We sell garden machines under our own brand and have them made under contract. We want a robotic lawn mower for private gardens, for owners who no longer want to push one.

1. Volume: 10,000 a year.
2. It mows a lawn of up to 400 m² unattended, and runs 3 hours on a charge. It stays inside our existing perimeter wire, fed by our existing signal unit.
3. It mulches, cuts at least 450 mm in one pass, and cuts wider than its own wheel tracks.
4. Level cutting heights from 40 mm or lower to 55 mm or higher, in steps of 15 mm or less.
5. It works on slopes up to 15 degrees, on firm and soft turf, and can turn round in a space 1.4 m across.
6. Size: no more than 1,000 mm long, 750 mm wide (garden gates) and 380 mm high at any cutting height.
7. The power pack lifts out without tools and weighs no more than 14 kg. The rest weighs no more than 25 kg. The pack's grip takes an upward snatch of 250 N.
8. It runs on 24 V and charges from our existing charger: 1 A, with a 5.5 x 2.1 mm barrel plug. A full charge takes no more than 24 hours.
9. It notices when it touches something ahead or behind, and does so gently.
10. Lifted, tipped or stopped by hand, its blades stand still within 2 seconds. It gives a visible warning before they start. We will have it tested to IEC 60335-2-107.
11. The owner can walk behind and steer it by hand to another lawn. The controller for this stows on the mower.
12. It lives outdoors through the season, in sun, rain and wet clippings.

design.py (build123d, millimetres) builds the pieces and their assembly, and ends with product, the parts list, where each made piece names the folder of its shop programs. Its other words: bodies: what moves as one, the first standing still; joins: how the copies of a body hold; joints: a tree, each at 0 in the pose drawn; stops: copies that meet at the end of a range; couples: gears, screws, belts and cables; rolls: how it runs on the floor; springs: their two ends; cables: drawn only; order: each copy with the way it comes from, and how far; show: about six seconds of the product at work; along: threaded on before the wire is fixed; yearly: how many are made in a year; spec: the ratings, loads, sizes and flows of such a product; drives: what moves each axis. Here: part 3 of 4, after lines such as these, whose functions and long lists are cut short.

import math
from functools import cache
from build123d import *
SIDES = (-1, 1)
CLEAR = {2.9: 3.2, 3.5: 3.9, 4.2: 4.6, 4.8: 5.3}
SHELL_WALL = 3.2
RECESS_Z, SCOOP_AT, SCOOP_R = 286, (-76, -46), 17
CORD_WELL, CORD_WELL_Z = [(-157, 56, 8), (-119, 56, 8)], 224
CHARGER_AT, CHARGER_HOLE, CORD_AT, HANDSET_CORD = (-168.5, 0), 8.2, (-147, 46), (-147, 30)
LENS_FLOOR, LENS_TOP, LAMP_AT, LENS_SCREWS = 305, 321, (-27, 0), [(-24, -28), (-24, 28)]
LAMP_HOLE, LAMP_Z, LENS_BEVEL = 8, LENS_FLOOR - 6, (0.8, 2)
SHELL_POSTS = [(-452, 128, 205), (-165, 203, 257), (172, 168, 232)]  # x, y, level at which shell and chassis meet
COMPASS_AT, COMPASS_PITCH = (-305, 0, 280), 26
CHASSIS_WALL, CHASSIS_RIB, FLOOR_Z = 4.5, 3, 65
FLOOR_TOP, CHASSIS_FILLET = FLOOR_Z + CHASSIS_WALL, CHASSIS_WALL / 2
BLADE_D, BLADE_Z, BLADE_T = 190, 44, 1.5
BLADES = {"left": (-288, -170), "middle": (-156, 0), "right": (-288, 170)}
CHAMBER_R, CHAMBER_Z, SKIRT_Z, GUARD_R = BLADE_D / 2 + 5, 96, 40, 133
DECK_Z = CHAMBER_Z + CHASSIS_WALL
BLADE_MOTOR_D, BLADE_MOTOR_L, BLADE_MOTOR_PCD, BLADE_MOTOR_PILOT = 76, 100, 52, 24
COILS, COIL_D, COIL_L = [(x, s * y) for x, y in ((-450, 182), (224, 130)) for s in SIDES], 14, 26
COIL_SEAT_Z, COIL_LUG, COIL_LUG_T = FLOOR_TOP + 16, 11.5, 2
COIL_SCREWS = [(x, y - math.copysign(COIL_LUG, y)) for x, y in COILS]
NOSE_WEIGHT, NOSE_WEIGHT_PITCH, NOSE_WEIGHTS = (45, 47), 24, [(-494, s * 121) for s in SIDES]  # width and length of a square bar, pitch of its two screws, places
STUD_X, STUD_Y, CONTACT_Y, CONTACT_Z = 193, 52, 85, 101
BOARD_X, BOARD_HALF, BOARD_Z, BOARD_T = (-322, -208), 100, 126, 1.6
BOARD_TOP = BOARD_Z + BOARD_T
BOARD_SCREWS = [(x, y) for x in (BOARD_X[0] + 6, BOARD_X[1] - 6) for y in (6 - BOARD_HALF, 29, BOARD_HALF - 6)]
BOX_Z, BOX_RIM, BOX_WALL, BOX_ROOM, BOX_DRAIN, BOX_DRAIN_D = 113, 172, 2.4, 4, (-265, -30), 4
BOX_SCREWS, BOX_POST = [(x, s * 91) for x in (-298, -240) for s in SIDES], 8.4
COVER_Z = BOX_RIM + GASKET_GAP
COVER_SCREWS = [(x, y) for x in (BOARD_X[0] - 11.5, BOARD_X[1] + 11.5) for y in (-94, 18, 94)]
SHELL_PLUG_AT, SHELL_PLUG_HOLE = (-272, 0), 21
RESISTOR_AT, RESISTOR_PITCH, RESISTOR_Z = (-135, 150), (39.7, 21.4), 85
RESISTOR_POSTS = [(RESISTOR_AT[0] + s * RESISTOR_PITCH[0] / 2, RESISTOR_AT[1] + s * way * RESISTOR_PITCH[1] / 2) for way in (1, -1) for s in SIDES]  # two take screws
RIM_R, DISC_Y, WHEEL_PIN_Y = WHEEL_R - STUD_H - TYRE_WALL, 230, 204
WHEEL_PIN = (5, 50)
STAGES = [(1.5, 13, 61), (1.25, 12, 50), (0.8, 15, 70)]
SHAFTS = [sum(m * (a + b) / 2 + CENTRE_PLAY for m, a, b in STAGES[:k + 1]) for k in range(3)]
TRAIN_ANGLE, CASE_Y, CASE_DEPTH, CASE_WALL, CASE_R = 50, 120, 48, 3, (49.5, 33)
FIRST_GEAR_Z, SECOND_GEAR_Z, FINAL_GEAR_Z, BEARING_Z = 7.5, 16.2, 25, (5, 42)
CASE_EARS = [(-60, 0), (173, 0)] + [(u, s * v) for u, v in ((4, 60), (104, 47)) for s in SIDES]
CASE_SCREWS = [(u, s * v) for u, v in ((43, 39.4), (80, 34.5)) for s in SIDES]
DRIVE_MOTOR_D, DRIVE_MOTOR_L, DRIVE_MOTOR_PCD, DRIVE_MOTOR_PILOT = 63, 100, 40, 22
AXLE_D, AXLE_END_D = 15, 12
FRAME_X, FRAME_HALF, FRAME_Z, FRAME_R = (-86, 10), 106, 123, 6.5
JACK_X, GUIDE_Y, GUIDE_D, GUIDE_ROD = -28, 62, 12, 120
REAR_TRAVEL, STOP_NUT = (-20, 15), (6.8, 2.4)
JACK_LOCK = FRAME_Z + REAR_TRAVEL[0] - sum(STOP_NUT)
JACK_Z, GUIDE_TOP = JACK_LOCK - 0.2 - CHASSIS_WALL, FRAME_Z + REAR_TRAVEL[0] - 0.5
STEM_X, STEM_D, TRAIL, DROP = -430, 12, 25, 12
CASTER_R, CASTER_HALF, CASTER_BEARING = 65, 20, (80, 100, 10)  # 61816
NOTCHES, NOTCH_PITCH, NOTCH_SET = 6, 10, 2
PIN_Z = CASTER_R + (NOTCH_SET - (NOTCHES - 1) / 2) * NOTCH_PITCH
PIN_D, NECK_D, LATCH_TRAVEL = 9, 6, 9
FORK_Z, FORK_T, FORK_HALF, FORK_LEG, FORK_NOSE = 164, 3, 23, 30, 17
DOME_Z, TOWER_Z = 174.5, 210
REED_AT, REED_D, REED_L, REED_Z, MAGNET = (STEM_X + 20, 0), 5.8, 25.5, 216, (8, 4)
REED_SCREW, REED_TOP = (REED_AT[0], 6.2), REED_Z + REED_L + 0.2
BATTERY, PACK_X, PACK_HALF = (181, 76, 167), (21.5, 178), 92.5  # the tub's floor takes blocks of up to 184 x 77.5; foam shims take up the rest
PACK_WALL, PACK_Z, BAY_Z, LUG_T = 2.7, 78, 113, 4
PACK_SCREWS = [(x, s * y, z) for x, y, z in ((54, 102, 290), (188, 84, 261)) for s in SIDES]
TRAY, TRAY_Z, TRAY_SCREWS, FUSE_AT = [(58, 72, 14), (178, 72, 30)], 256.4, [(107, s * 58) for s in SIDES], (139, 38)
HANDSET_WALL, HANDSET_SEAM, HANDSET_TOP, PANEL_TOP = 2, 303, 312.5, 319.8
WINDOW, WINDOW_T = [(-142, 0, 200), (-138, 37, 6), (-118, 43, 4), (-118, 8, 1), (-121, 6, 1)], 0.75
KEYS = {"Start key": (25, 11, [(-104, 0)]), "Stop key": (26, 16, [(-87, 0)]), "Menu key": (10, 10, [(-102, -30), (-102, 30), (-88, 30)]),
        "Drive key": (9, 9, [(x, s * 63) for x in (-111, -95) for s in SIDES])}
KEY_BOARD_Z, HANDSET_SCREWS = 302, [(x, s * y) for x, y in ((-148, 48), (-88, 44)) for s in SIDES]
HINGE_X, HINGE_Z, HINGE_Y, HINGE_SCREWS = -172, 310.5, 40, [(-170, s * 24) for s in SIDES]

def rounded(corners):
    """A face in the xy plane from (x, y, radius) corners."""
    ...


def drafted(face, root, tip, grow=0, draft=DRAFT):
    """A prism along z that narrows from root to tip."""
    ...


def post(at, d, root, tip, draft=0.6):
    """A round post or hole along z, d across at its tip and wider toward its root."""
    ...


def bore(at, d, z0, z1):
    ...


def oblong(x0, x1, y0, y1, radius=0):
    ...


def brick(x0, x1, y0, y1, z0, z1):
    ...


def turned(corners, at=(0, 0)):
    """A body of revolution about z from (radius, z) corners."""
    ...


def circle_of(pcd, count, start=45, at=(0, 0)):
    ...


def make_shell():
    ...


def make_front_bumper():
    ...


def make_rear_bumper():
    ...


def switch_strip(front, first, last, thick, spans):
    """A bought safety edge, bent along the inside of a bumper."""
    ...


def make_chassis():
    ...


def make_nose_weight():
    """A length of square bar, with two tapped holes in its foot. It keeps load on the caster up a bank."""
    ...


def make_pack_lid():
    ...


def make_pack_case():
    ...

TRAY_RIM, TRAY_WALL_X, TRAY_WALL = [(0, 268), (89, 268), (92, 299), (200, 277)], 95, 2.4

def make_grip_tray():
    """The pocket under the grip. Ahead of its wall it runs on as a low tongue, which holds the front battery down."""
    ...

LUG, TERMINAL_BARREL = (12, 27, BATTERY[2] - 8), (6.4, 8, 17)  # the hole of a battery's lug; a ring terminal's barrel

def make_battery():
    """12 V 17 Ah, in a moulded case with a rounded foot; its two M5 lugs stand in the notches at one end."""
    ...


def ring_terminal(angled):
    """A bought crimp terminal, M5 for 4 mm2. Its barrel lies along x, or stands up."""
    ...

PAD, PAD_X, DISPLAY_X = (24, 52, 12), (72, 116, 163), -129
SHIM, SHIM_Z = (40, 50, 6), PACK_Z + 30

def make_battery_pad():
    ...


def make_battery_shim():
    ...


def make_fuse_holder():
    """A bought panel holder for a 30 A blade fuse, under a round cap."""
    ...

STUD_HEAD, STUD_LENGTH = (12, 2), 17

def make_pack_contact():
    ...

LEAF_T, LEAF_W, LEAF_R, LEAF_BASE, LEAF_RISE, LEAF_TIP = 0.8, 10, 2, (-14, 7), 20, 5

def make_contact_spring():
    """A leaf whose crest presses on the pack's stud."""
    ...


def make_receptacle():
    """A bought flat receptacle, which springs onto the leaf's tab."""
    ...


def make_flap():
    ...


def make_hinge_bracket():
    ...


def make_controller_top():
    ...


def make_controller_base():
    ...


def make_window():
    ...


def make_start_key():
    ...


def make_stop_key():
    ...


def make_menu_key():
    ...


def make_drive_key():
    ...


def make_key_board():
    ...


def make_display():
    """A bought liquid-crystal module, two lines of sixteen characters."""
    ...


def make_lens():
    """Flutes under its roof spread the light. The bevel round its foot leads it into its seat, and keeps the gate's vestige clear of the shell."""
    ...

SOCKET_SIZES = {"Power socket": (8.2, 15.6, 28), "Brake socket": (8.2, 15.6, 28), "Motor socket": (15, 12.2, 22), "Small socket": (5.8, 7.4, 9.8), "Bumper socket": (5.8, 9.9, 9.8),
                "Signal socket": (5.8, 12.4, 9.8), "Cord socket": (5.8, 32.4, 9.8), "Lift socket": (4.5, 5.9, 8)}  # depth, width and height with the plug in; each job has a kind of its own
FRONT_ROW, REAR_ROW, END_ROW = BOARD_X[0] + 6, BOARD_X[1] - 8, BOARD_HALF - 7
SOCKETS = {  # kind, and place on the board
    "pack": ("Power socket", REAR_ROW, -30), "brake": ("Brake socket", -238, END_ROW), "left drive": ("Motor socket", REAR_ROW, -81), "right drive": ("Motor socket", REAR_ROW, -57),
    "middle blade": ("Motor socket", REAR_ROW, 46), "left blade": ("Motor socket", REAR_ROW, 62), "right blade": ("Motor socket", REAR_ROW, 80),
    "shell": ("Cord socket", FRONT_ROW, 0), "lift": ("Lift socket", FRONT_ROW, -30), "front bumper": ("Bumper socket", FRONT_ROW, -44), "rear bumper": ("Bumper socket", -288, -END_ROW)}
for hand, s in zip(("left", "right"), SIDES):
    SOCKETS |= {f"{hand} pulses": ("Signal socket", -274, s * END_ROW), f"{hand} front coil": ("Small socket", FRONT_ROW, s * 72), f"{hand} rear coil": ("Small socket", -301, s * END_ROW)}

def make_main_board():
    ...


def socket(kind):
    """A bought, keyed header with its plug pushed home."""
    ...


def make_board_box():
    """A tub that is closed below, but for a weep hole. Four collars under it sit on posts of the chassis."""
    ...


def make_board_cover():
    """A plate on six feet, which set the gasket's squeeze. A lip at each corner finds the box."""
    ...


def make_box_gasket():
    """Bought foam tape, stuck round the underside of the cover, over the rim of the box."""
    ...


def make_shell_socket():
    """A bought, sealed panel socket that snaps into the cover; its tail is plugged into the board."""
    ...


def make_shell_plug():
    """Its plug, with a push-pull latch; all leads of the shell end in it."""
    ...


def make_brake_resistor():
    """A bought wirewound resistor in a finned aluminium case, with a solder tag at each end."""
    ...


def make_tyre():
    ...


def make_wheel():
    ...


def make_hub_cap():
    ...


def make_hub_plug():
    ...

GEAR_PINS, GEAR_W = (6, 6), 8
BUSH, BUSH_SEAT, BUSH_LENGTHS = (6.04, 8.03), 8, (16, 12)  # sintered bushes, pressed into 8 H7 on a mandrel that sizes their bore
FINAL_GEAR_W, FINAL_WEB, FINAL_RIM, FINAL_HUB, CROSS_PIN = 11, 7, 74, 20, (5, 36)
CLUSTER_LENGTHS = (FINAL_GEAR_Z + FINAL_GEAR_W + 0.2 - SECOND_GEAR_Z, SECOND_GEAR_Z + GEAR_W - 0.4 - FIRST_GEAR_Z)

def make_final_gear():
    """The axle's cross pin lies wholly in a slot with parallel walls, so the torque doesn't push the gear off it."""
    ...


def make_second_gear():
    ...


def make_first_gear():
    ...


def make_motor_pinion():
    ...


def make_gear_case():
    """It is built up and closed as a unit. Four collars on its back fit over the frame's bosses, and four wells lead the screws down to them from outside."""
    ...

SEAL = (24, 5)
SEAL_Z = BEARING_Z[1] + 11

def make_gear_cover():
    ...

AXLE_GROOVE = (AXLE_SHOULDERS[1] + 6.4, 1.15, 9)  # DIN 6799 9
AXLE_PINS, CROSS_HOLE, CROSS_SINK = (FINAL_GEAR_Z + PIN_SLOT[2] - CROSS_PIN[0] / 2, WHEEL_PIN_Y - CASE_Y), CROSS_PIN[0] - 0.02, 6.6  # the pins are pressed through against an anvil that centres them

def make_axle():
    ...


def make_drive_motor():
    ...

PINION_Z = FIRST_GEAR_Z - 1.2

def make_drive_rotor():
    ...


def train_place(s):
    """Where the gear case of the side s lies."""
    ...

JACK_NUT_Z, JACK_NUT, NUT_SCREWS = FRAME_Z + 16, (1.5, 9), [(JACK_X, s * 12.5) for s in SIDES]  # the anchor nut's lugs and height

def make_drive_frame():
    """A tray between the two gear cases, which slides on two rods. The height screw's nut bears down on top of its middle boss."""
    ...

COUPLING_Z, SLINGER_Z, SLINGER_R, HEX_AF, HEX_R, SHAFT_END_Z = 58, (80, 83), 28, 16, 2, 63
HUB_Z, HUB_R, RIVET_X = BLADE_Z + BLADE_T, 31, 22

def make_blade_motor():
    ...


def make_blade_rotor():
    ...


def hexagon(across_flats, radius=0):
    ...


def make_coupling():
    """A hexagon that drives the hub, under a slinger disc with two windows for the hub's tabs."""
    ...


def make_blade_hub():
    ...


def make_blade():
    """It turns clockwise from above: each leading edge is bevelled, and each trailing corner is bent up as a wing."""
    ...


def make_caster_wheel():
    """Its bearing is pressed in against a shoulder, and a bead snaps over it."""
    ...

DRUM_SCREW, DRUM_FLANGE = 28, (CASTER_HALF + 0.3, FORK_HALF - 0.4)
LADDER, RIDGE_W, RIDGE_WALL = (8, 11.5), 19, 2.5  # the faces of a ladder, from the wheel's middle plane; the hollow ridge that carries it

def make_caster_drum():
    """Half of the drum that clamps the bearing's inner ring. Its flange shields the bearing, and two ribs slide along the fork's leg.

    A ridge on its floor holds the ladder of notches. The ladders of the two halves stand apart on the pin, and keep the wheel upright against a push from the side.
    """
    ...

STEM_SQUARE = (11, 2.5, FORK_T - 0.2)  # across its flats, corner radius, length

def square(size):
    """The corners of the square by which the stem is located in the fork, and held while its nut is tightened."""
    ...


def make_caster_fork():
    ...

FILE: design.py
STEM_COLLAR = (21, FORK_Z + FORK_T, FORK_Z + FORK_T + 3)
BUSH_FLANGE, BUSH_LENGTH = 2, 14
STEM_GROOVE = (TOWER_Z + BUSH_FLANGE + DROP, 1.15, 9)  # DIN 6799 9
STEM_ENDS, STEM_THREAD, STEM_RELIEF, STEM_POCKET = (FORK_Z - 14.5, STEM_GROOVE[0] + 7), 10, (7.8, 2.8), (MAGNET[0] + 0.1, MAGNET[1])
SQUARE_Z = STEM_COLLAR[1] - STEM_SQUARE[2]


def make_caster_stem():
    (z0, z1), (d, c0, c1), (at, width, root), (neck, relief), r, t = STEM_ENDS, STEM_COLLAR, STEM_GROOVE, STEM_RELIEF, STEM_D / 2, STEM_THREAD / 2
    with BuildPart() as stem:
        add(turned([(0, z0), (t - 1, z0), (t, z0 + 1), (t, SQUARE_Z - relief), (neck / 2, SQUARE_Z - relief), (neck / 2, c0), (d / 2, c0), (d / 2, c1),
                    (r, c1), (r, at), (root / 2, at), (root / 2, at + width), (r, at + width), (r, z1 - 0.5), (r - 0.5, z1), (0, z1)]))
        add(drafted(rounded(square(STEM_SQUARE[0])), SQUARE_Z, c0, draft=0))
        add(bore((0, 0), STEM_POCKET[0], z1 - STEM_POCKET[1], z1 + 1), mode=Mode.SUBTRACT)
    return stem.part


def make_stem_bush():
    r = STEM_D / 2
    with BuildPart() as bush:
        add(turned([(r + 0.6, -BUSH_FLANGE), (11, -BUSH_FLANGE), (11, 0), (r + 2.04, 0), (r + 2.04, BUSH_LENGTH - 1), (r + 1.6, BUSH_LENGTH), (r + 0.1, BUSH_LENGTH), (r + 0.1, 0.5 - BUSH_FLANGE)]))
    return bush.part


LATCH_SPRING = (14, 1, 18)  # outside, wire, fitted length
LATCH_HEAD = FORK_HALF + FORK_T + LATCH_SPRING[2]
LATCH_GROOVE = (-FORK_HALF - FORK_T - 0.95, 0.95, 7)  # DIN 6799 7
NECK_W, LATCH_COLLAR, LATCH_BUTTON = 6, (11.5, FORK_HALF + FORK_T + LATCH_TRAVEL), (16, 3)
LATCH_NECKS = [[LATCH_TRAVEL + (s * sum(LADDER) + end * NECK_W) / 2 for end in SIDES] for s in SIDES]


def make_height_pin():
    """The caster's axle. Pushed in against its spring, a neck stands in each ladder, and the drum can be slid to another notch."""
    (at, width, root), (collar, stop), (head, thick), r, n = LATCH_GROOVE, LATCH_COLLAR, LATCH_BUTTON, PIN_D / 2, NECK_D / 2
    necks = [corner for z0, z1 in LATCH_NECKS for corner in ((r, z0), (n, z0), (n, z1), (r, z1))]
    with BuildPart() as pin:
        add(turned([(0, at - 3), (r - 0.5, at - 3), (r, at - 2.5), (r, at), (root / 2, at), (root / 2, at + width), (r, at + width), *necks,
                    (r, stop), (collar / 2, stop), (collar / 2, LATCH_HEAD), (head / 2, LATCH_HEAD), (head / 2, LATCH_HEAD + thick - 0.5), (head / 2 - 0.5, LATCH_HEAD + thick), (0, LATCH_HEAD + thick)]))
    return pin.part


def make_latch_spring():
    outside, wire, length = LATCH_SPRING
    with BuildPart() as spring:
        add(ring(outside - 2 * wire, outside, length))
    return spring.part


# ---------------------------------------------------------------- standard parts and bought sensors
def ring(inside, outside, width):
    return turned([(inside / 2, 0), (outside / 2, 0), (outside / 2, width), (inside / 2, width)])


def screw(d, length, head, height, point=0):
    """A pan or cap screw; its shank points to -z."""
    tip = [(0, -length), (0.1 * d, -length), (d / 2, point - length)] if point else [(0, -length), (0.38 * d, -length), (d / 2, 0.12 * d - length)]
    with BuildPart() as part:
        add(turned(tip + [(d / 2, 0), (head / 2, 0), (head / 2, height, height * 0.4), (0, height)]))
        add([brick(-a * d, a * d, -b * d, b * d, height * 0.5, height + 1) for a, b in ((0.45, 0.1), (0.1, 0.45))], mode=Mode.SUBTRACT)
    return part.part


def tapping(d, length):
    return screw(d, length, round(1.9 * d, 1), 0.83 * d, 0.8 * d)


def bolt(d, length, across_flats, height):
    with BuildPart() as part:
        extrude(hexagon(across_flats), height)
        add(turned([(0, -length), (d / 2 - 0.6, -length), (d / 2, 0.6 - length), (d / 2, 0), (0, 0)]))
    return part.part


def nut(d, across_flats, height, collar=0):
    with BuildPart() as part:
        extrude(hexagon(across_flats), height)
        if collar:
            add(post((0, 0), across_flats - 1.5, height, height + collar, 8))
        add(bore((0, 0), d, -1, height + collar + 1), mode=Mode.SUBTRACT)
    return part.part


def dowel(d, length):
    return turned([(0, 0), (0.4 * d, 0), (d / 2, 0.1 * d), (d / 2, length - 0.1 * d), (0.4 * d, length), (0, length)])


def make_height_nut():
    """A bought anchor nut with two lugs, crimped to lock."""
    lugs, height = JACK_NUT
    with BuildPart() as anchor:
        add([drafted(oblong(-6.5, 6.5, -17, 17, 6), 0, lugs, draft=0), bore((0, 0), 11.5, 0, height)])
        add([bore((0, 0), 8, -1, height + 1)] + [bore((0, y), CLEAR[3.5], -1, 3) for _, y in NUT_SCREWS], mode=Mode.SUBTRACT)
    return anchor.part


def e_clip(groove, outside, thick):
    return ring(groove, outside, thick) - brick(0, outside, -0.42 * groove, 0.42 * groove, -1, 3)


def rivet(d, grip):
    head, height = 0.875 * d, 0.6 * d
    return turned([(0, height), (0.7 * head, height, height), (head, 0), (d / 2, 0), (d / 2, -grip), (head, -grip), (0.7 * head, -grip - height, height), (0, -grip - height)])

def make_wire_coil():
    """A potted coil with a fixing lug."""
    with BuildPart() as coil:
        add(turned([(0, 0), (COIL_D / 2 - 0.6, 0), (COIL_D / 2, 0.6), (COIL_D / 2, COIL_L, 1), (0, COIL_L)]))
        add(drafted(oblong(-3.5, 3.5, 0, COIL_LUG + 3.5, 3), COIL_SEAT_Z - FLOOR_TOP, COIL_SEAT_Z - FLOOR_TOP + COIL_LUG_T, draft=0))
        add(bore((0, COIL_LUG), CLEAR[2.9], 0, COIL_L), mode=Mode.SUBTRACT)
    return coil.part


def make_lift_switch():
    """A reed switch potted in a round case."""
    return dowel(REED_D, REED_L)


def make_compass():
    with BuildPart() as compass:
        add([brick(-12, 12, -18, 18, -2, 0), brick(-9, 9, -8, 8, -7, -2)])
        add([bore((0, s * COMPASS_PITCH / 2), 3.2, -3, 1) for s in SIDES], mode=Mode.SUBTRACT)
    return compass.part


def make_lamp():
    return turned([(0, -4), (1.4, -4), (1.4, 0), (2.9, 0), (2.9, 1), (2.5, 1), (2.5, 8.6, 2.3), (0, 8.6)])


def make_lamp_holder():
    r, catch, foot = LAMP_HOLE / 2, -SHELL_WALL - 0.2, LAMP_Z + 1 - LENS_FLOOR
    return turned([(2.47, foot), (r - 0.3, foot), (r + 0.6, catch), (r, catch), (r, 0), (r + 1, 0), (r + 1, 0.8), (2.47, 0.8)])


def make_charger_socket():
    return turned([(0, -13), (3.25, -13), (3.25, -8), (4, -8), (4, 0), (5, 0), (5, 2), (2.8, 2), (2.8, -7), (1, -7), (1, 0), (0, 0)])


def make_socket_cap():
    """A bought rubber stopper for the charger socket, with a knob to pull it by."""
    return turned([(1.2, -5), (2.4, -5), (2.85, -4), (2.85, 0), (5, 0), (5, 2), (2, 2), (2.8, 8, 1), (0, 8), (0, 0), (1.2, 0)])


def make_grommet():
    """A clamping bushing in an 11 mm hole; it pinches the 4 mm cord to 3.7. A pull on the cord presses its flange on the wall."""
    return turned([(1.85, -6), (5.5, -6), (6.2, -3.4), (5.5, -3.4), (5.5, 0), (7, 0), (7, 2), (1.85, 2)])


# ---------------------------------------------------------------- places
def down(at, z):
    """The place of a screw that is driven from above."""
    return Pos(at[0], at[1], z)


def up(at, z):
    return Pos(at[0], at[1], z) * Rot(180, 0, 0)


def wheel_place(s):
    return train_place(s) * Pos(0, 0, -CASE_Y)


BLADE_TURNS = {"left": 20, "middle": 90, "right": -20}
SPINDLES = [Pos(*at) * Rot(0, 0, BLADE_TURNS[name]) for name, at in BLADES.items()]
CASTER = Pos(STEM_X + TRAIL, 0, CASTER_R)
HEIGHT_PIN = Pos(STEM_X + TRAIL, 0, PIN_Z) * Rot(-90, 0, 0)
DRUMS = [CASTER * Rot(0, 0, turn) * Rot(-90, 0, 0) for turn in (0, 180)]
JACK_HEAD, BATTERY_Z, KEY_Z = JACK_Z - 1.6, PACK_Z + PACK_WALL, KEY_BOARD_Z + BOARD_T
LEAVES = [Pos(STUD_X, s * CONTACT_Y, CONTACT_Z) * Rot(0, 0, -90 * s) for s in SIDES]
STUD_EYES = [Pos(STUD_X, s * STUD_Y, BAY_Z + PACK_WALL + 5.7) * Rot(0, 0, 180) for s in SIDES]
# Each battery is pushed into a corner of the tub, its lugs at that end, by a shim on its other end and one between the two.
BATTERIES = [Pos(x - s * (BATTERY[1] / 2 + 0.1), s * (PACK_HALF - 0.1), BATTERY_Z) * Rot(0, 0, -90 * s) for x, s in zip(PACK_X, SIDES)]
SHIMS = [place * Pos(BATTERY[0], 0, SHIM_Z - BATTERY_Z) * Rot(0, 90, 0) for place in BATTERIES] + [Pos(BATTERIES[0].position.X + BATTERY[1] / 2, 0, SHIM_Z) * Rot(0, 90, 0)]
# The inner face of each battery lug, minus before plus; x points up.
LUGS = [place * Location(Plane((LUG[0], s * (LUG[1] - 1), LUG[2]), x_dir=(0, 0, 1), z_dir=(0, -s, 0))) for place in BATTERIES for s in SIDES]

if __name__ == "__main__":
    trains, wheels = [train_place(s) for s in SIDES], [wheel_place(s) for s in SIDES]
    shell_posts = [((x, s * y), z) for x, y, z in SHELL_POSTS for s in SIDES]
    tyre, wheel, hub_cap, hub_plug, axle = make_tyre(), make_wheel(), make_hub_cap(), make_hub_plug(), make_axle()
    gear_case, gear_cover, drive_motor, drive_rotor = make_gear_case(), make_gear_cover(), make_drive_motor(), make_drive_rotor()
    final_gear, second_gear, first_gear, pinion = make_final_gear(), make_second_gear(), make_first_gear(), make_motor_pinion()
    blade_motor, blade_rotor, coupling, blade_hub, blade = make_blade_motor(), make_blade_rotor(), make_coupling(), make_blade_hub(), make_blade()
    drum, bush, battery, pad, stud, leaf = make_caster_drum(), make_stem_bush(), make_battery(), make_battery_pad(), make_pack_contact(), make_contact_spring()
    coil, grommet, menu_key, drive_key, shim = make_wire_coil(), make_grommet(), make_menu_key(), make_drive_key(), make_battery_shim()
    sockets = {kind: socket(kind) for kind in SOCKET_SIZES}
    sockets_of = lambda kind: [Pos(x, y, BOARD_TOP) * Rot(0, 0, 90 * (abs(y) == END_ROW)) * sockets[kind] for k, x, y in SOCKETS.values() if k == kind]
    t29, t35, t42, t48 = tapping(2.9, 9.5), tapping(3.5, 13), tapping(4.2, 16), tapping(4.8, 19)
    m4x10, m4x16, m5x12 = screw(4, 10, 8, 3.1), screw(4, 16, 8, 3.1), screw(5, 12, 9.5, 3.7)
    cross_pin, hinge_pin, blade_rivet, clip, washer, lock_nut = dowel(*CROSS_PIN), dowel(3, 12), rivet(4, 5), e_clip(9, 18.5, 1.1), ring(13, 24, 2.5), nut(8, 13, *STOP_NUT)
    m5_lock_nut, t35_short, t42_short = nut(5, 8, 4.7, 1.5), tapping(3.5, 9.5), tapping(4.2, 13)
    assembly = Compound(children=[
        Location() * make_chassis(),  # Chassis-1
        Location() * make_shell(),  # Shell-1
        *[up(at, z - CHASSIS_WALL) * t48 for at, z in shell_posts],  # Shell screw
        Location() * make_front_bumper(),  # Front bumper-1
        Location() * make_rear_bumper(),  # Rear bumper-1
        Location() * switch_strip(True, -4.7, 4.7, 16.3, 28),  # Front switch strip-1
        Location() * switch_strip(False, 7.4, 14.6, 27, 14),  # Rear switch strip-1
        Location() * make_lens(),  # Lens-1
        *[up(at, LENS_FLOOR - SHELL_WALL) * t29 for at in LENS_SCREWS],  # Lens screw
        down(LAMP_AT, LENS_FLOOR) * make_lamp_holder(),  # Lamp holder-1
        down(LAMP_AT, LAMP_Z) * make_lamp(),  # Lamp-1
        Pos(*COMPASS_AT) * make_compass(),  # Compass-1
        *[up((COMPASS_AT[0], s * COMPASS_PITCH / 2), COMPASS_AT[2] - 2) * t29 for s in SIDES],  # Compass screw
        down(CHARGER_AT, RECESS_Z) * make_charger_socket(),  # Charger socket-1
        down(CHARGER_AT, RECESS_Z - SHELL_WALL - 4) * nut(8, 13, 4),  # Socket nut-1
        down(CHARGER_AT, RECESS_Z + 2) * make_socket_cap(),  # Socket cap-1
        *[place * grommet for place in (up(CORD_AT, CORD_WELL_Z - SHELL_WALL), down(HANDSET_CORD, RECESS_Z + SHELL_WALL))],  # Grommet
        Location() * make_flap(),  # Flap-1
        Location() * make_hinge_bracket(),  # Hinge bracket-1
        *[Pos(HINGE_X, s * (HINGE_Y + 3), HINGE_Z) * Rot(s * 90, 0, 0) * hinge_pin for s in SIDES],  # Hinge pin
        *[up(at, RECESS_Z - SHELL_WALL) * t35 for at in HINGE_SCREWS],  # Bracket screw
        Location() * make_controller_base(),  # Controller base-1
        Location() * make_controller_top(),  # Controller top-1
        Pos(0, 0, PANEL_TOP - WINDOW_T) * make_window(),  # Window-1
        Pos(0, 0, KEY_BOARD_Z) * make_key_board(),  # Key board-1
        Pos(DISPLAY_X, 0, KEY_Z) * make_display(),  # Display-1
        down(KEYS["Start key"][2][0], KEY_Z) * make_start_key(),  # Start key-1
        down(KEYS["Stop key"][2][0], KEY_Z) * make_stop_key(),  # Stop key-1
        *[down(at, KEY_Z) * menu_key for at in KEYS["Menu key"][2]],  # Menu key
        *[down(at, KEY_Z) * drive_key for at in KEYS["Drive key"][2]],  # Drive key
        *[up(at, KEY_BOARD_Z - HANDSET_WALL) * t29 for at in HANDSET_SCREWS],  # Controller screw
        Location() * make_pack_case(),  # Pack case-1
        Location() * make_pack_lid(),  # Pack lid-1
        Location() * make_grip_tray(),  # Grip tray-1
        *[up(at, TRAY_Z + 19.6) * t35 for at in TRAY_SCREWS],  # Tray screw
        down(FUSE_AT, TRAY_Z + TRAY_WALL) * make_fuse_holder(),  # Fuse holder-1
        *[place * battery for place in BATTERIES],  # Battery
        *[place * shim for place in SHIMS],  # Battery shim
        *[place * up((0, 0), -2) * bolt(5, 10, 8, 3.5) for place in LUGS],  # Battery bolt
        *[place * ring_terminal(False) for place in LUGS],  # Battery terminal
        *[place * Pos(0, 0, 1) * m5_lock_nut for place in LUGS],  # Battery nut
        *[Pos(x, 0, TRAY_Z - PAD[2]) * pad for x in PAD_X],  # Battery pad
        *[up((x, y), z - LUG_T) * t42 for x, y, z in PACK_SCREWS],  # Pack screw
        *[Pos(STUD_X, s * STUD_Y, BAY_Z) * stud for s in SIDES],  # Pack contact
        *[Pos(STUD_X, s * STUD_Y, BAY_Z + PACK_WALL) * ring(5.3, 10, 1) for s in SIDES],  # Contact washer
        *[Pos(STUD_X, s * STUD_Y, BAY_Z + PACK_WALL + 1) * nut(5, 8, 4.7) for s in SIDES],  # Contact nut
        *[place * ring_terminal(True) for place in STUD_EYES],  # Stud terminal
        *[place * Pos(0, 0, 1) * m5_lock_nut for place in STUD_EYES],  # Terminal nut
        *[place * leaf for place in LEAVES],  # Contact spring
        *[place * make_receptacle() for place in LEAVES],  # Receptacle
        *[down((STUD_X, s * CONTACT_Y), CONTACT_Z + LEAF_T) * t42 for s in SIDES],  # Contact screw
        Location() * make_board_box(),  # Board box-1
        *[down(at, BOX_Z + BOX_WALL) * t42_short for at in BOX_SCREWS],  # Box screw
        Pos(0, 0, BOARD_Z) * make_main_board(),  # Main board-1
        *[down(at, BOARD_TOP) * t35_short for at in BOARD_SCREWS],  # Board screw
        *sockets_of("Power socket"),  # Power socket
        *sockets_of("Brake socket"),  # Brake socket
        *sockets_of("Motor socket"),  # Motor socket
        *sockets_of("Small socket"),  # Small socket
        *sockets_of("Bumper socket"),  # Bumper socket
        *sockets_of("Signal socket"),  # Signal socket
        *sockets_of("Cord socket"),  # Cord socket
        *sockets_of("Lift socket"),  # Lift socket
        Location() * make_board_cover(),  # Board cover-1
        Pos(0, 0, COVER_Z) * make_box_gasket(),  # Box gasket-1
        *[down(at, COVER_Z + BOX_WALL) * t35 for at in COVER_SCREWS],  # Box cover screw
        down(SHELL_PLUG_AT, COVER_Z + BOX_WALL) * make_shell_socket(),  # Shell socket-1
        down(SHELL_PLUG_AT, COVER_Z + BOX_WALL) * make_shell_plug(),  # Shell plug-1
        down(RESISTOR_AT, RESISTOR_Z) * make_brake_resistor(),  # Brake resistor-1
        *[down(at, RESISTOR_Z + 2.6) * t29 for at in RESISTOR_POSTS[:2]],  # Resistor screw
        *[down(at, FLOOR_TOP) * Rot(0, 0, 180 * (at[1] > 0)) * coil for at in COILS],  # Wire coil
        *[down(at, COIL_SEAT_Z + COIL_LUG_T) * t29 for at in COIL_SCREWS],  # Coil screw
        *[down(at, FLOOR_TOP) * make_nose_weight() for at in NOSE_WEIGHTS],  # Nose weight
        *[up(p, FLOOR_Z) * m5x12 for at in NOSE_WEIGHTS for p in circle_of(NOSE_WEIGHT_PITCH, 2, 90, at)],  # Weight screw
        Location() * make_drive_frame(),  # Drive frame-1
        *[down((JACK_X, s * GUIDE_Y), FLOOR_TOP) * dowel(GUIDE_D, GUIDE_ROD) for s in SIDES],  # Guide rod
        up((JACK_X, 0), JACK_HEAD) * bolt(8, 90, 13, 5.3),  # Height screw-1
        down((JACK_X, 0), JACK_HEAD) * ring(8.4, 16, 1.6),  # Height washer-1
        *[down((JACK_X, 0), z) * lock_nut for z in (JACK_LOCK, JACK_NUT_Z + JACK_NUT[1] + REAR_TRAVEL[1])],  # Stop nut
        down((JACK_X, 0), JACK_NUT_Z) * make_height_nut(),  # Height nut-1
        *[down(at, JACK_NUT_Z + JACK_NUT[0]) * t35 for at in NUT_SCREWS],  # Nut screw
        *[place * gear_case for place in trains],  # Gear case
        *[place * gear_cover for place in trains],  # Gear cover
        *[place * down(at, CASE_WALL) * t48 for place in trains for at in CASE_SCREWS],  # Frame screw
        *[place * down(at, CASE_DEPTH + 3) * t42 for place in trains for at in CASE_EARS],  # Cover screw
        *[place * Pos(SHAFTS[2], 0) * drive_motor for place in trains],  # Drive motor
        *[place * Pos(SHAFTS[2], 0) * drive_rotor for place in trains],  # Drive rotor
        *[place * down(at, CASE_WALL) * m4x10 for place in trains for at in circle_of(DRIVE_MOTOR_PCD, 4, at=(SHAFTS[2], 0))],  # Drive motor screw
        *[place * Pos(SHAFTS[2], 0, PINION_Z) * pinion for place in trains],  # Motor pinion
        *[place * Pos(SHAFTS[1], 0, FIRST_GEAR_Z) * first_gear for place in trains],  # First gear
        *[place * Pos(SHAFTS[0], 0, SECOND_GEAR_Z) * second_gear for place in trains],  # Second gear
        *[place * up((SHAFTS[1], 0), FIRST_GEAR_Z + CLUSTER_LENGTHS[1]) * ring(*BUSH, BUSH_LENGTHS[1]) for place in trains],  # First bush
        *[place * up((SHAFTS[0], 0), SECOND_GEAR_Z + CLUSTER_LENGTHS[0]) * ring(*BUSH, BUSH_LENGTHS[0]) for place in trains],  # Gear bush
        *[place * Pos(0, 0, FINAL_GEAR_Z) * final_gear for place in trains],  # Final gear
        *[place * Pos(SHAFTS[1], 0, CASE_WALL) * dowel(GEAR_PINS[1], 30) for place in trains],  # First pin
        *[place * Pos(SHAFTS[0], 0, CASE_WALL) * dowel(GEAR_PINS[0], 45) for place in trains],  # Second pin
        *[place * axle for place in trains],  # Axle
        *[place * Pos(0, CROSS_PIN[1] / 2, AXLE_PINS[0]) * Rot(90, 0, 0) * cross_pin for place in trains],  # Cross pin
        *[place * Pos(0, WHEEL_PIN[1] / 2, AXLE_PINS[1]) * Rot(90, 0, 0) * dowel(*WHEEL_PIN) for place in trains],  # Wheel pin
        *[place * Pos(0, 0, BEARING_Z[0]) * ring(12, 17.1, 8) for place in trains],  # Case bearing inner
        *[place * Pos(0, 0, BEARING_Z[0]) * ring(17.7, 28, 8) for place in trains],  # Case bearing outer
        *[place * Pos(0, 0, BEARING_Z[1]) * ring(15, 20.4, 9) for place in trains],  # Cover bearing inner
        *[place * Pos(0, 0, BEARING_Z[1]) * ring(21, 32, 9) for place in trains],  # Cover bearing outer
        *[place * Pos(0, 0, SEAL_Z) * ring(AXLE_D, *SEAL) for place in trains],  # Shaft seal
        *[place * wheel for place in wheels],  # Wheel
        *[place * tyre for place in wheels],  # Tyre
        *[place * Pos(0, 0, DISC_Y + 3.5) * washer for place in wheels],  # Wheel washer
        *[place * Pos(0, 0, AXLE_GROOVE[0] + 0.02) * clip for place in trains],  # Wheel clip
        *[place * hub_cap for place in wheels],  # Hub cap
        *[place * hub_plug for place in wheels],  # Hub plug
        *[up(at, DECK_Z) * blade_motor for at in BLADES.values()],  # Blade motor
        *[place * up((0, 0), DECK_Z) * blade_rotor for place in SPINDLES],  # Blade rotor
        *[up(p, CHAMBER_Z) * m5x12 for at in BLADES.values() for p in circle_of(BLADE_MOTOR_PCD, 4, at=at)],  # Blade motor screw
        *[place * coupling for place in SPINDLES],  # Coupling
        *[place * up((0, 0), COUPLING_Z) * m4x16 for place in SPINDLES],  # Coupling screw
        *[place * blade_hub for place in SPINDLES],  # Blade hub
        *[place * Pos(0, 0, BLADE_Z) * blade for place in SPINDLES],  # Blade
        *[place * Pos(s * RIVET_X, 0, BLADE_Z + 5) * blade_rivet for place in SPINDLES for s in SIDES],  # Rivet
        *[place * bush for place in (down((STEM_X, 0), DOME_Z), up((STEM_X, 0), TOWER_Z))],  # Stem bush
        Pos(STEM_X, 0, 0) * make_caster_stem(),  # Caster stem-1
        Pos(STEM_X, 0, STEM_COLLAR[2]) * washer,  # Thrust washer-1
        Pos(STEM_X, 0, STEM_GROOVE[0] + 0.02) * clip,  # Stem clip-1
        Pos(STEM_X, 0, STEM_ENDS[1] - MAGNET[1]) * ring(0, *MAGNET),  # Stem magnet-1
        up((STEM_X, 0), FORK_Z) * ring(10.5, 20, 2),  # Stem washer-1
        up((STEM_X, 0), FORK_Z - 2) * nut(STEM_THREAD, 16, 8.4, 3),  # Stem nut-1
        Pos(STEM_X, 0, 0) * make_caster_fork(),  # Caster fork-1
        HEIGHT_PIN * make_height_pin(),  # Height pin-1
        HEIGHT_PIN * Pos(0, 0, FORK_HALF + FORK_T) * make_latch_spring(),  # Latch spring-1
        HEIGHT_PIN * Pos(0, 0, LATCH_GROOVE[0] + 0.05) * e_clip(7, 14, 0.9),  # Pin clip-1
        *[place * drum for place in DRUMS],  # Caster drum
        *[place * Pos(DRUM_SCREW, 0, 3.5) * t35 for place in DRUMS],  # Drum screw
        DRUMS[0] * make_caster_wheel(),  # Caster wheel-1
        DRUMS[0] * Pos(0, 0, -CASTER_BEARING[2] / 2) * ring(CASTER_BEARING[0], 86, CASTER_BEARING[2]),  # Caster bearing inner-1
        DRUMS[0] * Pos(0, 0, -CASTER_BEARING[2] / 2) * ring(86.6, *CASTER_BEARING[1:]),  # Caster bearing outer-1
        down(REED_AT, REED_Z) * make_lift_switch(),  # Lift switch-1
        down(REED_SCREW, REED_TOP) * ring(4.3, 9, 0.8),  # Switch washer-1
        down(REED_SCREW, REED_TOP + 0.8) * t35,  # Switch screw-1
    ])


# ---------------------------------------------------------------- the product
def copies(name, first, last=None):
    return [f"{name}-{k}" for k in range(first, (last or first) + 1)]


def made(name, material, finish, **more):
    return {name: {"folder": name.lower().replace(" ", "_"), "material": material, "finish": finish, **more}}


def bought(what, *names, **more):
    return {name: {"bought": what, **more} for name in names}


def tapped(pcd, d, pitch):
    return [{"male": False, "d": d, "pitch": pitch, "from": [x, y, 0], "to": [x, y, -10]} for x, y in circle_of(pcd, 4)]


def put(names, way=None, travel=None, **more):
    return {"put": [names] if isinstance(names, str) else names, **({"from": list(way), "travel": travel} if way else {}), **more}


YELLOW, GREY, BLACK, ZINC = "#f7d308 plastic", "#8595a0 plastic", "#1c1c1e plastic", "zinc steel"
UP, DOWN, ALONG_Y = (0, 0, 1), (0, 0, -1), [0, 1, 0]
HANDS = {"left": (-1, 1), "right": (1, 2)}  # side, and number of its copies
HARD, STAINLESS = {"material": "bearing steel 100Cr6", "finish": "steel"}, {"material": "stainless steel 303", "finish": "stainless steel"}
TINNED, BRONZE = {"material": "copper", "finish": "tin"}, {"material": "sintered bronze", "finish": "bronze"}
GEAR_RATIO = math.prod(b / a for _, a, b in STAGES)
MOTOR_RPM = 3500
DRIVE_MOTOR = "brushed DC motor 63 x 100, 24 V 75 W 3500 rpm, with Hall pulse sensor"
BLADE_MOTOR = "brushed DC motor 76 x 100, 24 V 150 W 5800 rpm, with sealed ball bearings and thermal cut-out"

pieces = (
    made("Chassis", "PP-GF30", "#2a2d30 plastic") | made("Shell", "ASA", YELLOW) | made("Front bumper", "rubber EPDM", "#202022 rubber") | made("Rear bumper", "rubber EPDM", "#202022 rubber")
    | made("Lens", "PC", "#e07812 plastic") | made("Flap", "ASA", GREY) | made("Hinge bracket", "acetal (POM)", BLACK) | made("Controller base", "ASA", GREY) | made("Controller top", "ASA", GREY)
    | made("Window", "PC", "#1d2422 plastic") | made("Key board", "FR4", "green plastic") | made("Start key", "silicone", "#1fa58c rubber") | made("Stop key", "silicone", "#e03426 rubber")
    | made("Menu key", "silicone", "#68747d rubber") | made("Drive key", "silicone", "#68747d rubber") | made("Pack case", "ASA", GREY) | made("Pack lid", "ASA", GREY) | made("Grip tray", "ASA", BLACK)
    | made("Battery pad", "foam", "black foam") | made("Battery shim", "foam", "black foam")
    | made("Pack contact", "brass C260", "nickel", threads=[{"male": True, "d": 5, "pitch": 0.8, "from": [0, 0, 1], "to": [0, 0, STUD_LENGTH]}])
    | made("Contact spring", "phosphor bronze", "tin", flexible=True) | made("Main board", "FR4", "green plastic") | made("Board box", "ABS V0", BLACK) | made("Board cover", "ABS V0", BLACK)
    | made("Drive frame", "PA6-GF30", BLACK) | made("Gear case", "PA6-GF30", BLACK) | made("Gear cover", "PA6-GF30", BLACK) | made("Motor pinion", "sintered steel", "steel")
    | made("First gear", "sintered steel", "steel") | made("Second gear", "sintered steel", "steel") | made("Final gear", "sintered steel", "steel") | made("Axle", "steel C45", ZINC)
    | made("Wheel", "PP", BLACK) | made("Tyre", "rubber EPDM", "#141415 rubber") | made("Hub cap", "ASA", GREY) | made("Hub plug", "ASA", GREY)
    | made("Coupling", "sintered stainless steel", "steel") | made("Blade hub", "PA6-GF30", BLACK) | made("Blade", "steel C45", ZINC)
    | made("Caster stem", "stainless steel 303", "stainless steel", threads=[{"male": True, "d": STEM_THREAD, "pitch": 1.5, "from": [0, 0, STEM_ENDS[0]], "to": [0, 0, SQUARE_Z - STEM_RELIEF[1]]}])
    | made("Caster fork", "structural steel S355", ZINC) | made("Height pin", "stainless steel 303", "stainless steel") | made("Latch spring", "stainless steel 304", "stainless steel")
    | made("Caster drum", "acetal (POM)", BLACK) | made("Caster wheel", "PP", BLACK)
    | made("Nose weight", "structural steel S355", ZINC, threads=[{"male": False, "d": 5, "pitch": 0.8, "from": [x, y, 0], "to": [x, y, 10]} for x, y in circle_of(NOSE_WEIGHT_PITCH, 2, 90)])
    | bought("TAPPING 4.8x19", "Shell screw", "Frame screw") | bought("TAPPING 4.2x16", "Pack screw", "Contact screw", "Cover screw") | bought("TAPPING 4.2x13", "Box screw")
    | bought("TAPPING 3.5x13", "Bracket screw", "Tray screw", "Drum screw", "Switch screw", "Box cover screw", "Nut screw") | bought("TAPPING 3.5x9.5", "Board screw")
    | bought("TAPPING 2.9x9.5", "Lens screw", "Compass screw", "Controller screw", "Coil screw", "Resistor screw")
    # The three kinds of pan-head machine screw carry a locking patch, DIN 267-28, which their names leave out
    | bought("ISO7045 M4x10", "Drive motor screw") | bought("ISO7045 M4x16", "Coupling screw") | bought("ISO7045 M5x12", "Blade motor screw", "Weight screw") | bought("ISO4017 M8x90", "Height screw")
    | bought("ISO7089 M8", "Height washer") | bought("ISO7089 M5", "Contact washer") | bought("ISO7089 M12", "Wheel washer", "Thrust washer") | bought("ISO7040 M8", "Stop nut")
    | bought("two-lug anchor nut M8, all-metal locking", "Height nut", material="steel", finish=ZINC, grams=7, threads=[{"male": False, "d": 8, "pitch": 1.25, "from": [0, 0, 0], "to": [0, 0, JACK_NUT[1]]}])
    | bought("ISO7089 M10", "Stem washer") | bought("ISO4032 M5", "Contact nut") | bought("ISO4035 M8x1", "Socket nut") | bought("ISO7040 M10", "Stem nut") | bought("RIVET 4x5", "Rivet")
    | bought("ISO4017 M5x10", "Battery bolt") | bought("ISO7040 M5", "Battery nut", "Terminal nut") | bought("ISO7089 M4", "Switch washer")
    | bought("grooved pin ISO 8745, 3 x 12", "Hinge pin", **STAINLESS, grams=0.7) | bought("grooved pin ISO 8745, 12 x 120", "Guide rod", **STAINLESS, grams=106)
    | bought("hardened dowel pin ISO 8734, 6 x 30", "First pin", **HARD, grams=6.6) | bought("hardened dowel pin ISO 8734, 6 x 45", "Second pin", **HARD, grams=10)
    | bought("hardened dowel pin ISO 8734, 5 x 36", "Cross pin", **HARD, grams=5.5) | bought("hardened dowel pin ISO 8734, 5 x 50", "Wheel pin", **HARD, grams=7.7)
    | bought("crimp ring terminal M5 for 4 mm2", "Battery terminal", **TINNED, grams=2) | bought("crimp ring terminal M5 for 4 mm2, angled", "Stud terminal", **TINNED, grams=2)
    | bought("flat receptacle clip 6.3 x 0.8 for 4 mm2, 32 A", "Receptacle", **TINNED, grams=1.3)
    | bought("DIN6799 9", "Wheel clip", "Stem clip") | bought("DIN6799 7", "Pin clip") | bought("MAGNET 8x4", "Stem magnet") | bought("JACK 5.5x2.1", "Charger socket") | bought("LED 5", "Lamp")
    | bought("BEARING 6001-2RS", "Case bearing inner", **HARD, grams=7) | bought("BEARING 6001-2RS", "Case bearing outer", **HARD, grams=15)
    | bought("BEARING 6002-2RS", "Cover bearing inner", **HARD, grams=10) | bought("BEARING 6002-2RS", "Cover bearing outer", **HARD, grams=20)
    | bought("ball bearing 61816-2RS, 80 x 100 x 10", "Caster bearing inner", **HARD, grams=55) | bought("ball bearing 61816-2RS, 80 x 100 x 10", "Caster bearing outer", **HARD, grams=95)
    | bought("oiled sintered bronze bush ISO 2795, 6 x 8 x 16", "Gear bush", **BRONZE, grams=2.3) | bought("oiled sintered bronze bush ISO 2795, 6 x 8 x 12", "First bush", **BRONZE, grams=1.7)
    | bought("flanged plain bearing 12 x 16 x 16, acetal", "Stem bush", material="acetal (POM)", finish="white plastic", grams=2.3)
    | bought("radial shaft seal 15 x 24 x 5", "Shaft seal", material="rubber NBR", finish="black rubber", grams=3)
    | bought("clamping strain relief bushing for 4 mm round cord", "Grommet", material="PA6", finish=BLACK, grams=1)
    | bought("rubber stopper for a 5.5 x 2.1 jack", "Socket cap", material="rubber EPDM", finish="black rubber", grams=0.5)
    | bought("closed-cell foam sealing tape 5 x 3, self-adhesive", "Box gasket", material="foam", finish="black foam", grams=1.5)
    | bought("rubber grommet for a 5 mm LED in an 8 mm hole", "Lamp holder", material="rubber", finish="black rubber", grams=0.3)
    | bought(DRIVE_MOTOR, "Drive motor", material="steel", finish=ZINC, grams=1200, threads=tapped(DRIVE_MOTOR_PCD, 4, 0.7)) | bought(DRIVE_MOTOR, "Drive rotor", material="steel", finish="steel", grams=17)
    | bought(BLADE_MOTOR, "Blade motor", material="steel", finish=ZINC, grams=1550, threads=tapped(BLADE_MOTOR_PCD, 5, 0.8))
    | bought(BLADE_MOTOR, "Blade rotor", material="steel", finish="steel", grams=33, threads=[{"male": False, "d": 4, "pitch": 0.7, "from": [0, 0, DECK_Z - SHAFT_END_Z], "to": [0, 0, DECK_Z - SHAFT_END_Z - 14]}])
    | bought("sealed lead-acid battery 12 V 17 Ah, 181 x 76 x 167", "Battery", material="ABS", finish="#303336 plastic", grams=5700)
    | bought("panel fuse holder with cap and 30 A blade fuse", "Fuse holder", material="PA6", finish="#4a5258 plastic", grams=18)
    | bought("safety edge switch strip 12 x 16, 1070 long, with 8k2 end resistor", "Front switch strip", material="rubber EPDM", finish="black rubber", grams=150)
    | bought("safety edge switch strip 12 x 27, 470 long, with 8k2 end resistor", "Rear switch strip", material="rubber EPDM", finish="black rubber", grams=110)
    | bought("wirewound resistor in aluminium case, 0.22 ohm 50 W", "Brake resistor", material="aluminium 6063-T6", finish="#c9a23a paint", grams=32)
    | bought("potted pick-up coil on ferrite 14 x 26 with fixing lug, 100 mH", "Wire coil", material="PA6", finish=BLACK, grams=14)
    | bought("reed switch in round case 5.8 x 25.5, 10 to 15 AT, 24 V 0.5 A", "Lift switch", material="PA6", finish=BLACK, grams=2)
    | bought("three-axis compass and tilt sensor module 5 V, I2C", "Compass", material="FR4", finish="green plastic", grams=6)
    | bought("LCD module 16 x 2, 5 V, I2C", "Display", material="glass", finish="#7c8a78 plastic", grams=16)
    | bought("keyed header XT60-M and plug, 2 poles 30 A", "Power socket", material="PA6", finish="yellow plastic", grams=7)
    | bought("keyed header XT60-F and plug, 2 poles 30 A, 60 A for a moment", "Brake socket", material="PA6", finish="yellow plastic", grams=7)
    | bought("keyed header and plug 5.08, 2 poles 12 A", "Motor socket", material="PA6", finish="green plastic", grams=4)
    | bought("keyed header and plug XH 2.5, 2 poles 3 A", "Small socket", material="PA6", finish="white plastic", grams=0.6)
    | bought("keyed header and plug XH 2.5, 3 poles 3 A", "Bumper socket", material="PA6", finish="white plastic", grams=0.8)
    | bought("keyed header and plug XH 2.5, 4 poles 3 A", "Signal socket", material="PA6", finish="white plastic", grams=1)
    | bought("keyed header and plug XH 2.5, 12 poles 3 A", "Cord socket", material="PA6", finish="white plastic", grams=2.6)
    | bought("keyed header and plug PH 2.0, 2 poles 2 A", "Lift socket", material="PA6", finish="white plastic", grams=0.3)
    | bought("sealed round panel socket, keyed, 12 poles 5 A", "Shell socket", material="PA6", finish=BLACK, grams=12)
    | bought("sealed round plug with push-pull latch, keyed, 12 poles 5 A", "Shell plug", material="PA6", finish=BLACK, grams=16)
)
board_sockets = [copy for kind in SOCKET_SIZES for copy in copies(kind, 1, sum(k == kind for k, _, _ in SOCKETS.values()))]
keys = [copy for name, (_, _, spots) in KEYS.items() for copy in copies(name, 1, len(spots))]

bodies = {
    "chassis": ["Chassis-1"],
    "drive unit": ["Drive frame-1", "Height nut-1", *copies("Nut screw", 1, 2), *copies("Frame screw", 1, 8), *copies("Cover screw", 1, 12), *copies("Drive motor screw", 1, 8),
                   *(c for n in ("Gear case", "Gear cover", "Drive motor", "First pin", "Second pin", "Case bearing outer", "Cover bearing outer", "Shaft seal") for c in copies(n, 1, 2))],
    "height screw": ["Height screw-1", "Height washer-1", *copies("Stop nut", 1, 2)],
    "caster fork": ["Caster fork-1", "Caster stem-1", "Thrust washer-1", "Stem clip-1", "Stem magnet-1", "Stem washer-1", "Stem nut-1", "Latch spring-1"],
    "height pin": ["Height pin-1", "Pin clip-1"],
    "caster drum": [*copies("Caster drum", 1, 2), *copies("Drum screw", 1, 2), "Caster bearing inner-1"],
    "caster wheel": ["Caster wheel-1", "Caster bearing outer-1"],
    "flap": ["Flap-1"],
    "socket cap": ["Socket cap-1"],
    "controller": ["Controller base-1", "Controller top-1", "Window-1", "Key board-1", "Display-1", "Grommet-2", *keys, *copies("Controller screw", 1, 4)],
    "power pack": ["Pack case-1", "Pack lid-1", "Grip tray-1", "Fuse holder-1", *(c for n in ("Pack screw", "Battery bolt", "Battery terminal", "Battery nut") for c in copies(n, 1, 4)),
                   *copies("Battery pad", 1, 3), *copies("Battery shim", 1, 3), *(c for n in ("Tray screw", "Battery", "Pack contact", "Contact washer", "Contact nut", "Stud terminal", "Terminal nut") for c in copies(n, 1, 2))],
}
joins = [["Front switch strip-1", "Front bumper-1", "glue"], ["Rear switch strip-1", "Rear bumper-1", "glue"],
         ["Lamp holder-1", "Shell-1", "snap"], ["Lamp-1", "Lamp holder-1", "press"], ["Grommet-1", "Shell-1", "snap"], ["Grommet-2", "Controller base-1", "snap"],
         ["Window-1", "Controller top-1", "glue"], ["Display-1", "Key board-1", "solder"], ["Fuse holder-1", "Grip tray-1", "snap"],
         ["Box gasket-1", "Board cover-1", "glue"], ["Shell socket-1", "Board cover-1", "snap"], ["Shell plug-1", "Shell socket-1", "press"], ["Caster bearing outer-1", "Caster wheel-1", "snap"],
         *([f"Receptacle-{k}", f"Contact spring-{k}", "clamp"] for k in (1, 2)), ["Stem magnet-1", "Caster stem-1", "glue"], *([c, "Main board-1", "solder"] for c in board_sockets),
         *([c, "Hinge bracket-1", "press"] for c in copies("Hinge pin", 1, 2)), *([c, "Grip tray-1", "glue"] for c in copies("Battery pad", 1, 3)),
         *([f"Battery shim-{n}", f"Battery-{k}", "glue"] for n, k in ((1, 1), (2, 2), (3, 1))), *([c, "Chassis-1", "press"] for c in copies("Guide rod", 1, 2) + copies("Stem bush", 1, 2))]
FLAP_OPEN, NECK_PLAY = 85, (PIN_D - NECK_D) / 2
joints = [
    # The rear height is set from below, and the locking nut keeps it. Both stops are nuts on the screw itself, so tightening against one bends nothing.
    {"name": "rear height", "type": "slide", "on": "chassis", "moves": "drive unit", "at": [JACK_X, 0, FRAME_Z], "axis": UP, "range": list(REAR_TRAVEL), "holds_by": ["Height screw-1", "Height nut-1"]},
    {"name": "height screw", "type": "hinge", "on": "chassis", "moves": "height screw", "at": [JACK_X, 0, JACK_Z], "axis": DOWN, "range": [end / 1.25 * 360 for end in REAR_TRAVEL], "holds_by": ["Height screw-1", "Height nut-1"]},
    # The caster swivels without end; the nose's weight keeps its stem up, and it drops only when the nose is lifted
    {"name": "caster", "type": "turn-slide", "on": "chassis", "moves": "caster fork", "at": [STEM_X, 0, DOME_Z], "axis": UP, "range": {"slide": [-DROP, 0], "turn": [-180, 180]}, "holds_by": "load"},
    {"name": "height latch", "type": "slide", "on": "caster fork", "moves": "height pin", "at": [STEM_X + TRAIL, 0, PIN_Z], "axis": [0, -1, 0], "range": [0, LATCH_TRAVEL]},
    # Six notches; the range runs on by the neck's play past the first and the last.
    {"name": "front height", "type": "slide", "on": "caster fork", "moves": "caster drum", "at": [STEM_X + TRAIL, 0, PIN_Z], "axis": UP, "after": {"height latch": LATCH_TRAVEL},
     "range": [(NOTCH_SET + 1 - NOTCHES) * NOTCH_PITCH - NECK_PLAY, NOTCH_SET * NOTCH_PITCH + NECK_PLAY], "holds_by": ["Height pin-1", "Caster drum-1"]},
    {"name": "caster wheel", "type": "hinge", "on": "caster drum", "moves": "caster wheel", "at": [STEM_X + TRAIL, 0, CASTER_R], "axis": ALONG_Y},
    {"name": "flap", "type": "hinge", "on": "chassis", "moves": "flap", "at": [HINGE_X, 0, HINGE_Z], "axis": [0, -1, 0], "range": [0, FLAP_OPEN], "holds_by": "hand"},
    {"name": "socket cap", "type": "slide", "on": "chassis", "moves": "socket cap", "at": [*CHARGER_AT, RECESS_Z], "axis": UP, "range": [0, 50], "after": {"flap": FLAP_OPEN}, "comes_out": True,
     "holds_by": ["Socket cap-1", "Charger socket-1"]},
    {"name": "controller", "type": "slide", "on": "chassis", "moves": "controller", "at": [-115, 0, RECESS_Z], "axis": UP, "range": [0, 60], "after": {"flap": FLAP_OPEN}, "comes_out": True, "lifts_off": True},
    {"name": "power pack", "type": "slide", "on": "chassis", "moves": "power pack", "at": [sum(PACK_X) / 2, 0, PACK_Z], "axis": UP, "range": [0, 260], "comes_out": True, "lifts_off": True},
]
couples = [{"follows": "rear height", "drive": "height screw", "ratio": 1.25 / 360, "between": ["Height nut-1", "Height screw-1"]}]
drives, gear_steps, wheel_steps = [], [], []

for hand, (s, k) in HANDS.items():
    out, one = (0, s, 0), lambda *names: [f"{name}-{k}" for name in names]
    gear_pin, wheel_pin = one("Cross pin", "Wheel pin")
    pin_way = tuple((train_place(s) * Pos(0, 1)).position - train_place(s).position)
    clip_way = tuple(train_place(s).position - (train_place(s) * Pos(1, 0)).position)
    bodies[f"{hand} wheel"] = one("Wheel", "Tyre", "Hub cap", "Hub plug", "Axle", "Final gear", "Wheel washer", "Wheel clip", "Case bearing inner", "Cover bearing inner") + [gear_pin, wheel_pin]
    bodies |= {f"{hand} second gear": one("Second gear", "Gear bush"), f"{hand} first gear": one("First gear", "First bush"), f"{hand} rotor": one("Drive rotor", "Motor pinion")}
    # The tyre's lip snaps behind the rim, and its pegs take the torque. The seal is drawn as fitted, without its oversize
    joins += [one(a, b) + [how] for a, b, how in (("Tyre", "Wheel", "snap"), ("Hub cap", "Wheel", "snap"), ("Hub plug", "Hub cap", "snap"), ("Motor pinion", "Drive rotor", "glue"), ("Gear bush", "Second gear", "press"),
              ("First bush", "First gear", "press"), ("First pin", "Gear case", "press"), ("Second pin", "Gear case", "press"), ("First pin", "Gear cover", "press"), ("Second pin", "Gear cover", "press"),
              ("Case bearing outer", "Gear case", "press"), ("Cover bearing outer", "Gear cover", "press"), ("Shaft seal", "Gear cover", "press"), ("Wheel clip", "Axle", "snap"))]
    joins += [[pin, f"Axle-{k}", "press"] for pin in (gear_pin, wheel_pin)]
    train = [f"{hand} {name}" for name in ("wheel", "second gear", "first gear", "rotor")]
    joints += [{"name": name, "type": "hinge", "on": "drive unit", "moves": name, "at": list((train_place(s) * Pos(u, 0, 25)).position), "axis": ALONG_Y} for name, u in zip(train, [0] + SHAFTS)]
    gears = one("Final gear", "Second gear", "First gear", "Motor pinion")
    couples += [{"follows": train[n + 1], "drive": train[n], "ratio": -wheel_count / pinion_count, "between": [gears[n + 1], gears[n]]} for n, (_, pinion_count, wheel_count) in enumerate(STAGES)]
    # 0.205 N m at 4.2 A through 91 to 1; the peak is what the limit of 6.2 A gives.
    drives.append({"joint": train[0], "by": one("Drive motor", "Drive rotor"), "rated": 15, "peak": 22, "speed": round(MOTOR_RPM * 6 / GEAR_RATIO)})
    gearbox = [  # it is packed with lithium grease before the cover goes on
        put(one("Gear case")), put(one("First pin", "Second pin"), out, 50), put(one("Case bearing outer", "Case bearing inner"), out, 50),
        {"group": f"{hand} motor", "steps": [put(one("Drive motor", "Drive rotor")), put(one("Motor pinion"), out, 15)]}, put(f"@{hand} motor", (0, -s, 0), 25), put(copies("Drive motor screw", 4 * k - 3, 4 * k), out, 60),
        {"group": f"{hand} first gear", "steps": [put(one("First gear")), put(one("First bush"), out, 30)]}, put(f"@{hand} first gear", out, 50),
        {"group": f"{hand} second gear", "steps": [put(one("Second gear")), put(one("Gear bush"), out, 30)]}, put(f"@{hand} second gear", out, 50),
        {"group": f"{hand} axle", "steps": [put(one("Axle")), put(gear_pin, pin_way, 40)]}, put(f"@{hand} axle", out, 50), put(one("Final gear"), out, 100),
        {"group": f"{hand} cover", "steps": [put(one("Gear cover")), put(one("Cover bearing outer", "Cover bearing inner"), (0, -s, 0), 30), put(one("Shaft seal"), out, 10)]},
        put(f"@{hand} cover", out, 100), put(copies("Cover screw", 6 * k - 5, 6 * k), out, 30), put(wheel_pin, pin_way, 90)]
    gear_steps += [{"group": f"{hand} gearbox", "steps": gearbox}, put(f"@{hand} gearbox", out, 120), put(copies("Frame screw", 4 * k - 3, 4 * k), out, 70)]
    wheel_steps += [{"group": f"{hand} wheel", "steps": [put(one("Wheel")), put(one("Tyre"), out, 65)]}, put(f"@{hand} wheel", out, 150), put(one("Wheel washer"), out, 20),
                    put(one("Wheel clip"), path=[[16 * v for v in clip_way], [0, 30 * s, 0]]),
                    {"group": f"{hand} cap", "steps": [put(one("Hub cap")), put(one("Hub plug"), out, 12)]}, put(f"@{hand} cap", out, 25)]

blade_steps = []
for k, (name, at) in enumerate(BLADES.items(), 1):
    one, rivets = lambda *names: [f"{n}-{k}" for n in names], copies("Rivet", 2 * k - 1, 2 * k)
    bodies[f"{name} blade"] = one("Blade rotor", "Coupling", "Coupling screw", "Blade hub", "Blade") + rivets
    joins.append(one("Blade hub", "Coupling") + ["snap"])
    joints.append({"name": f"{name} blade", "type": "hinge", "on": "chassis", "moves": f"{name} blade", "at": [*at, DECK_Z], "axis": DOWN})
    drives.append({"joint": f"{name} blade", "by": one("Blade motor", "Blade rotor"), "rated": 0.25, "peak": 0.4, "speed": 5800 * 6})
    blade_steps += [{"group": f"{name} blade", "steps": [put(one("Blade hub")), put(one("Blade"), DOWN, 10), put(rivets, UP, 50)]}, put(f"@{name} blade", DOWN, 70)]
joins += [["Stem clip-1", "Caster stem-1", "snap"], ["Pin clip-1", "Height pin-1", "snap"]]

# The leads are bolted to the batteries on the bench; their free ends are nutted to the studs once the batteries are in.
battery_steps = []
for k, shims in ((1, [(1, (0, 1, 0)), (3, (1, 0, 0))]), (2, [(2, (0, -1, 0))])):
    steps = [put(f"Battery-{k}")] + [put(f"Battery shim-{n}", way, 10) for n, way in shims]
    for n in (2 * k - 1, 2 * k):
        inward = round((LUGS[n - 1] * Pos(0, 0, 1)).position.X - LUGS[n - 1].position.X)
        steps += [put(f"Battery bolt-{n}", (-inward, 0, 0), 20), put(f"Battery terminal-{n}", path=[[9 * inward, 0, 0], [0, 0, 30]]), put(f"Battery nut-{n}", path=[[8 * inward, 0, 0], [0, 0, 30]])]
    battery_steps += [{"group": f"battery {k}", "steps": steps}, put(f"@battery {k}", UP, 230)]

order = [
    put("Chassis-1"), put(copies("Guide rod", 1, 2), UP, 200), put("Height washer-1", DOWN, 70), put("Height screw-1", DOWN, 150), put("Stop nut-1", UP, 180),
    put("Brake resistor-1", UP, 220), put(copies("Resistor screw", 1, 2), UP, 220),
    {"group": "drive unit", "steps": [put("Drive frame-1"), put("Height nut-1", UP, 90), put(copies("Nut screw", 1, 2), UP, 100), *gear_steps]}, put("@drive unit", UP, 200), put("Stop nut-2", UP, 140),
    *(put([f"Blade motor-{k}", f"Blade rotor-{k}"], UP, 220) for k in (1, 2, 3)), put(copies("Blade motor screw", 1, 12), DOWN, 80), put(copies("Coupling", 1, 3), DOWN, 60), put(copies("Coupling screw", 1, 3), DOWN, 50),
    put(copies("Nose weight", 1, 2), UP, 200), put(copies("Weight screw", 1, 4), DOWN, 80),
    put("Stem bush-1", DOWN, 150), put("Stem bush-2", UP, 90),
    {"group": "caster", "steps": [
        put("Caster fork-1"), put("Caster stem-1", UP, 20), put("Stem washer-1", DOWN, 120), put("Stem nut-1", DOWN, 120), put("Thrust washer-1", UP, 60), put("Stem magnet-1", UP, 10),
        {"group": "caster wheel", "steps": [put("Caster wheel-1"), put(["Caster bearing outer-1", "Caster bearing inner-1"], (0, 1, 0), 30), put("Caster drum-1", (0, 1, 0), 30), put("Caster drum-2", (0, -1, 0), 30),
                                            put("Drum screw-1", (0, 1, 0), 45), put("Drum screw-2", (0, -1, 0), 45)]},
        put("@caster wheel", DOWN, 100), put("Latch spring-1", (0, 1, 0), 20), put("Height pin-1", (0, 1, 0), 90), put("Pin clip-1", path=[[-10, 0, 0], [0, -20, 0]])]},
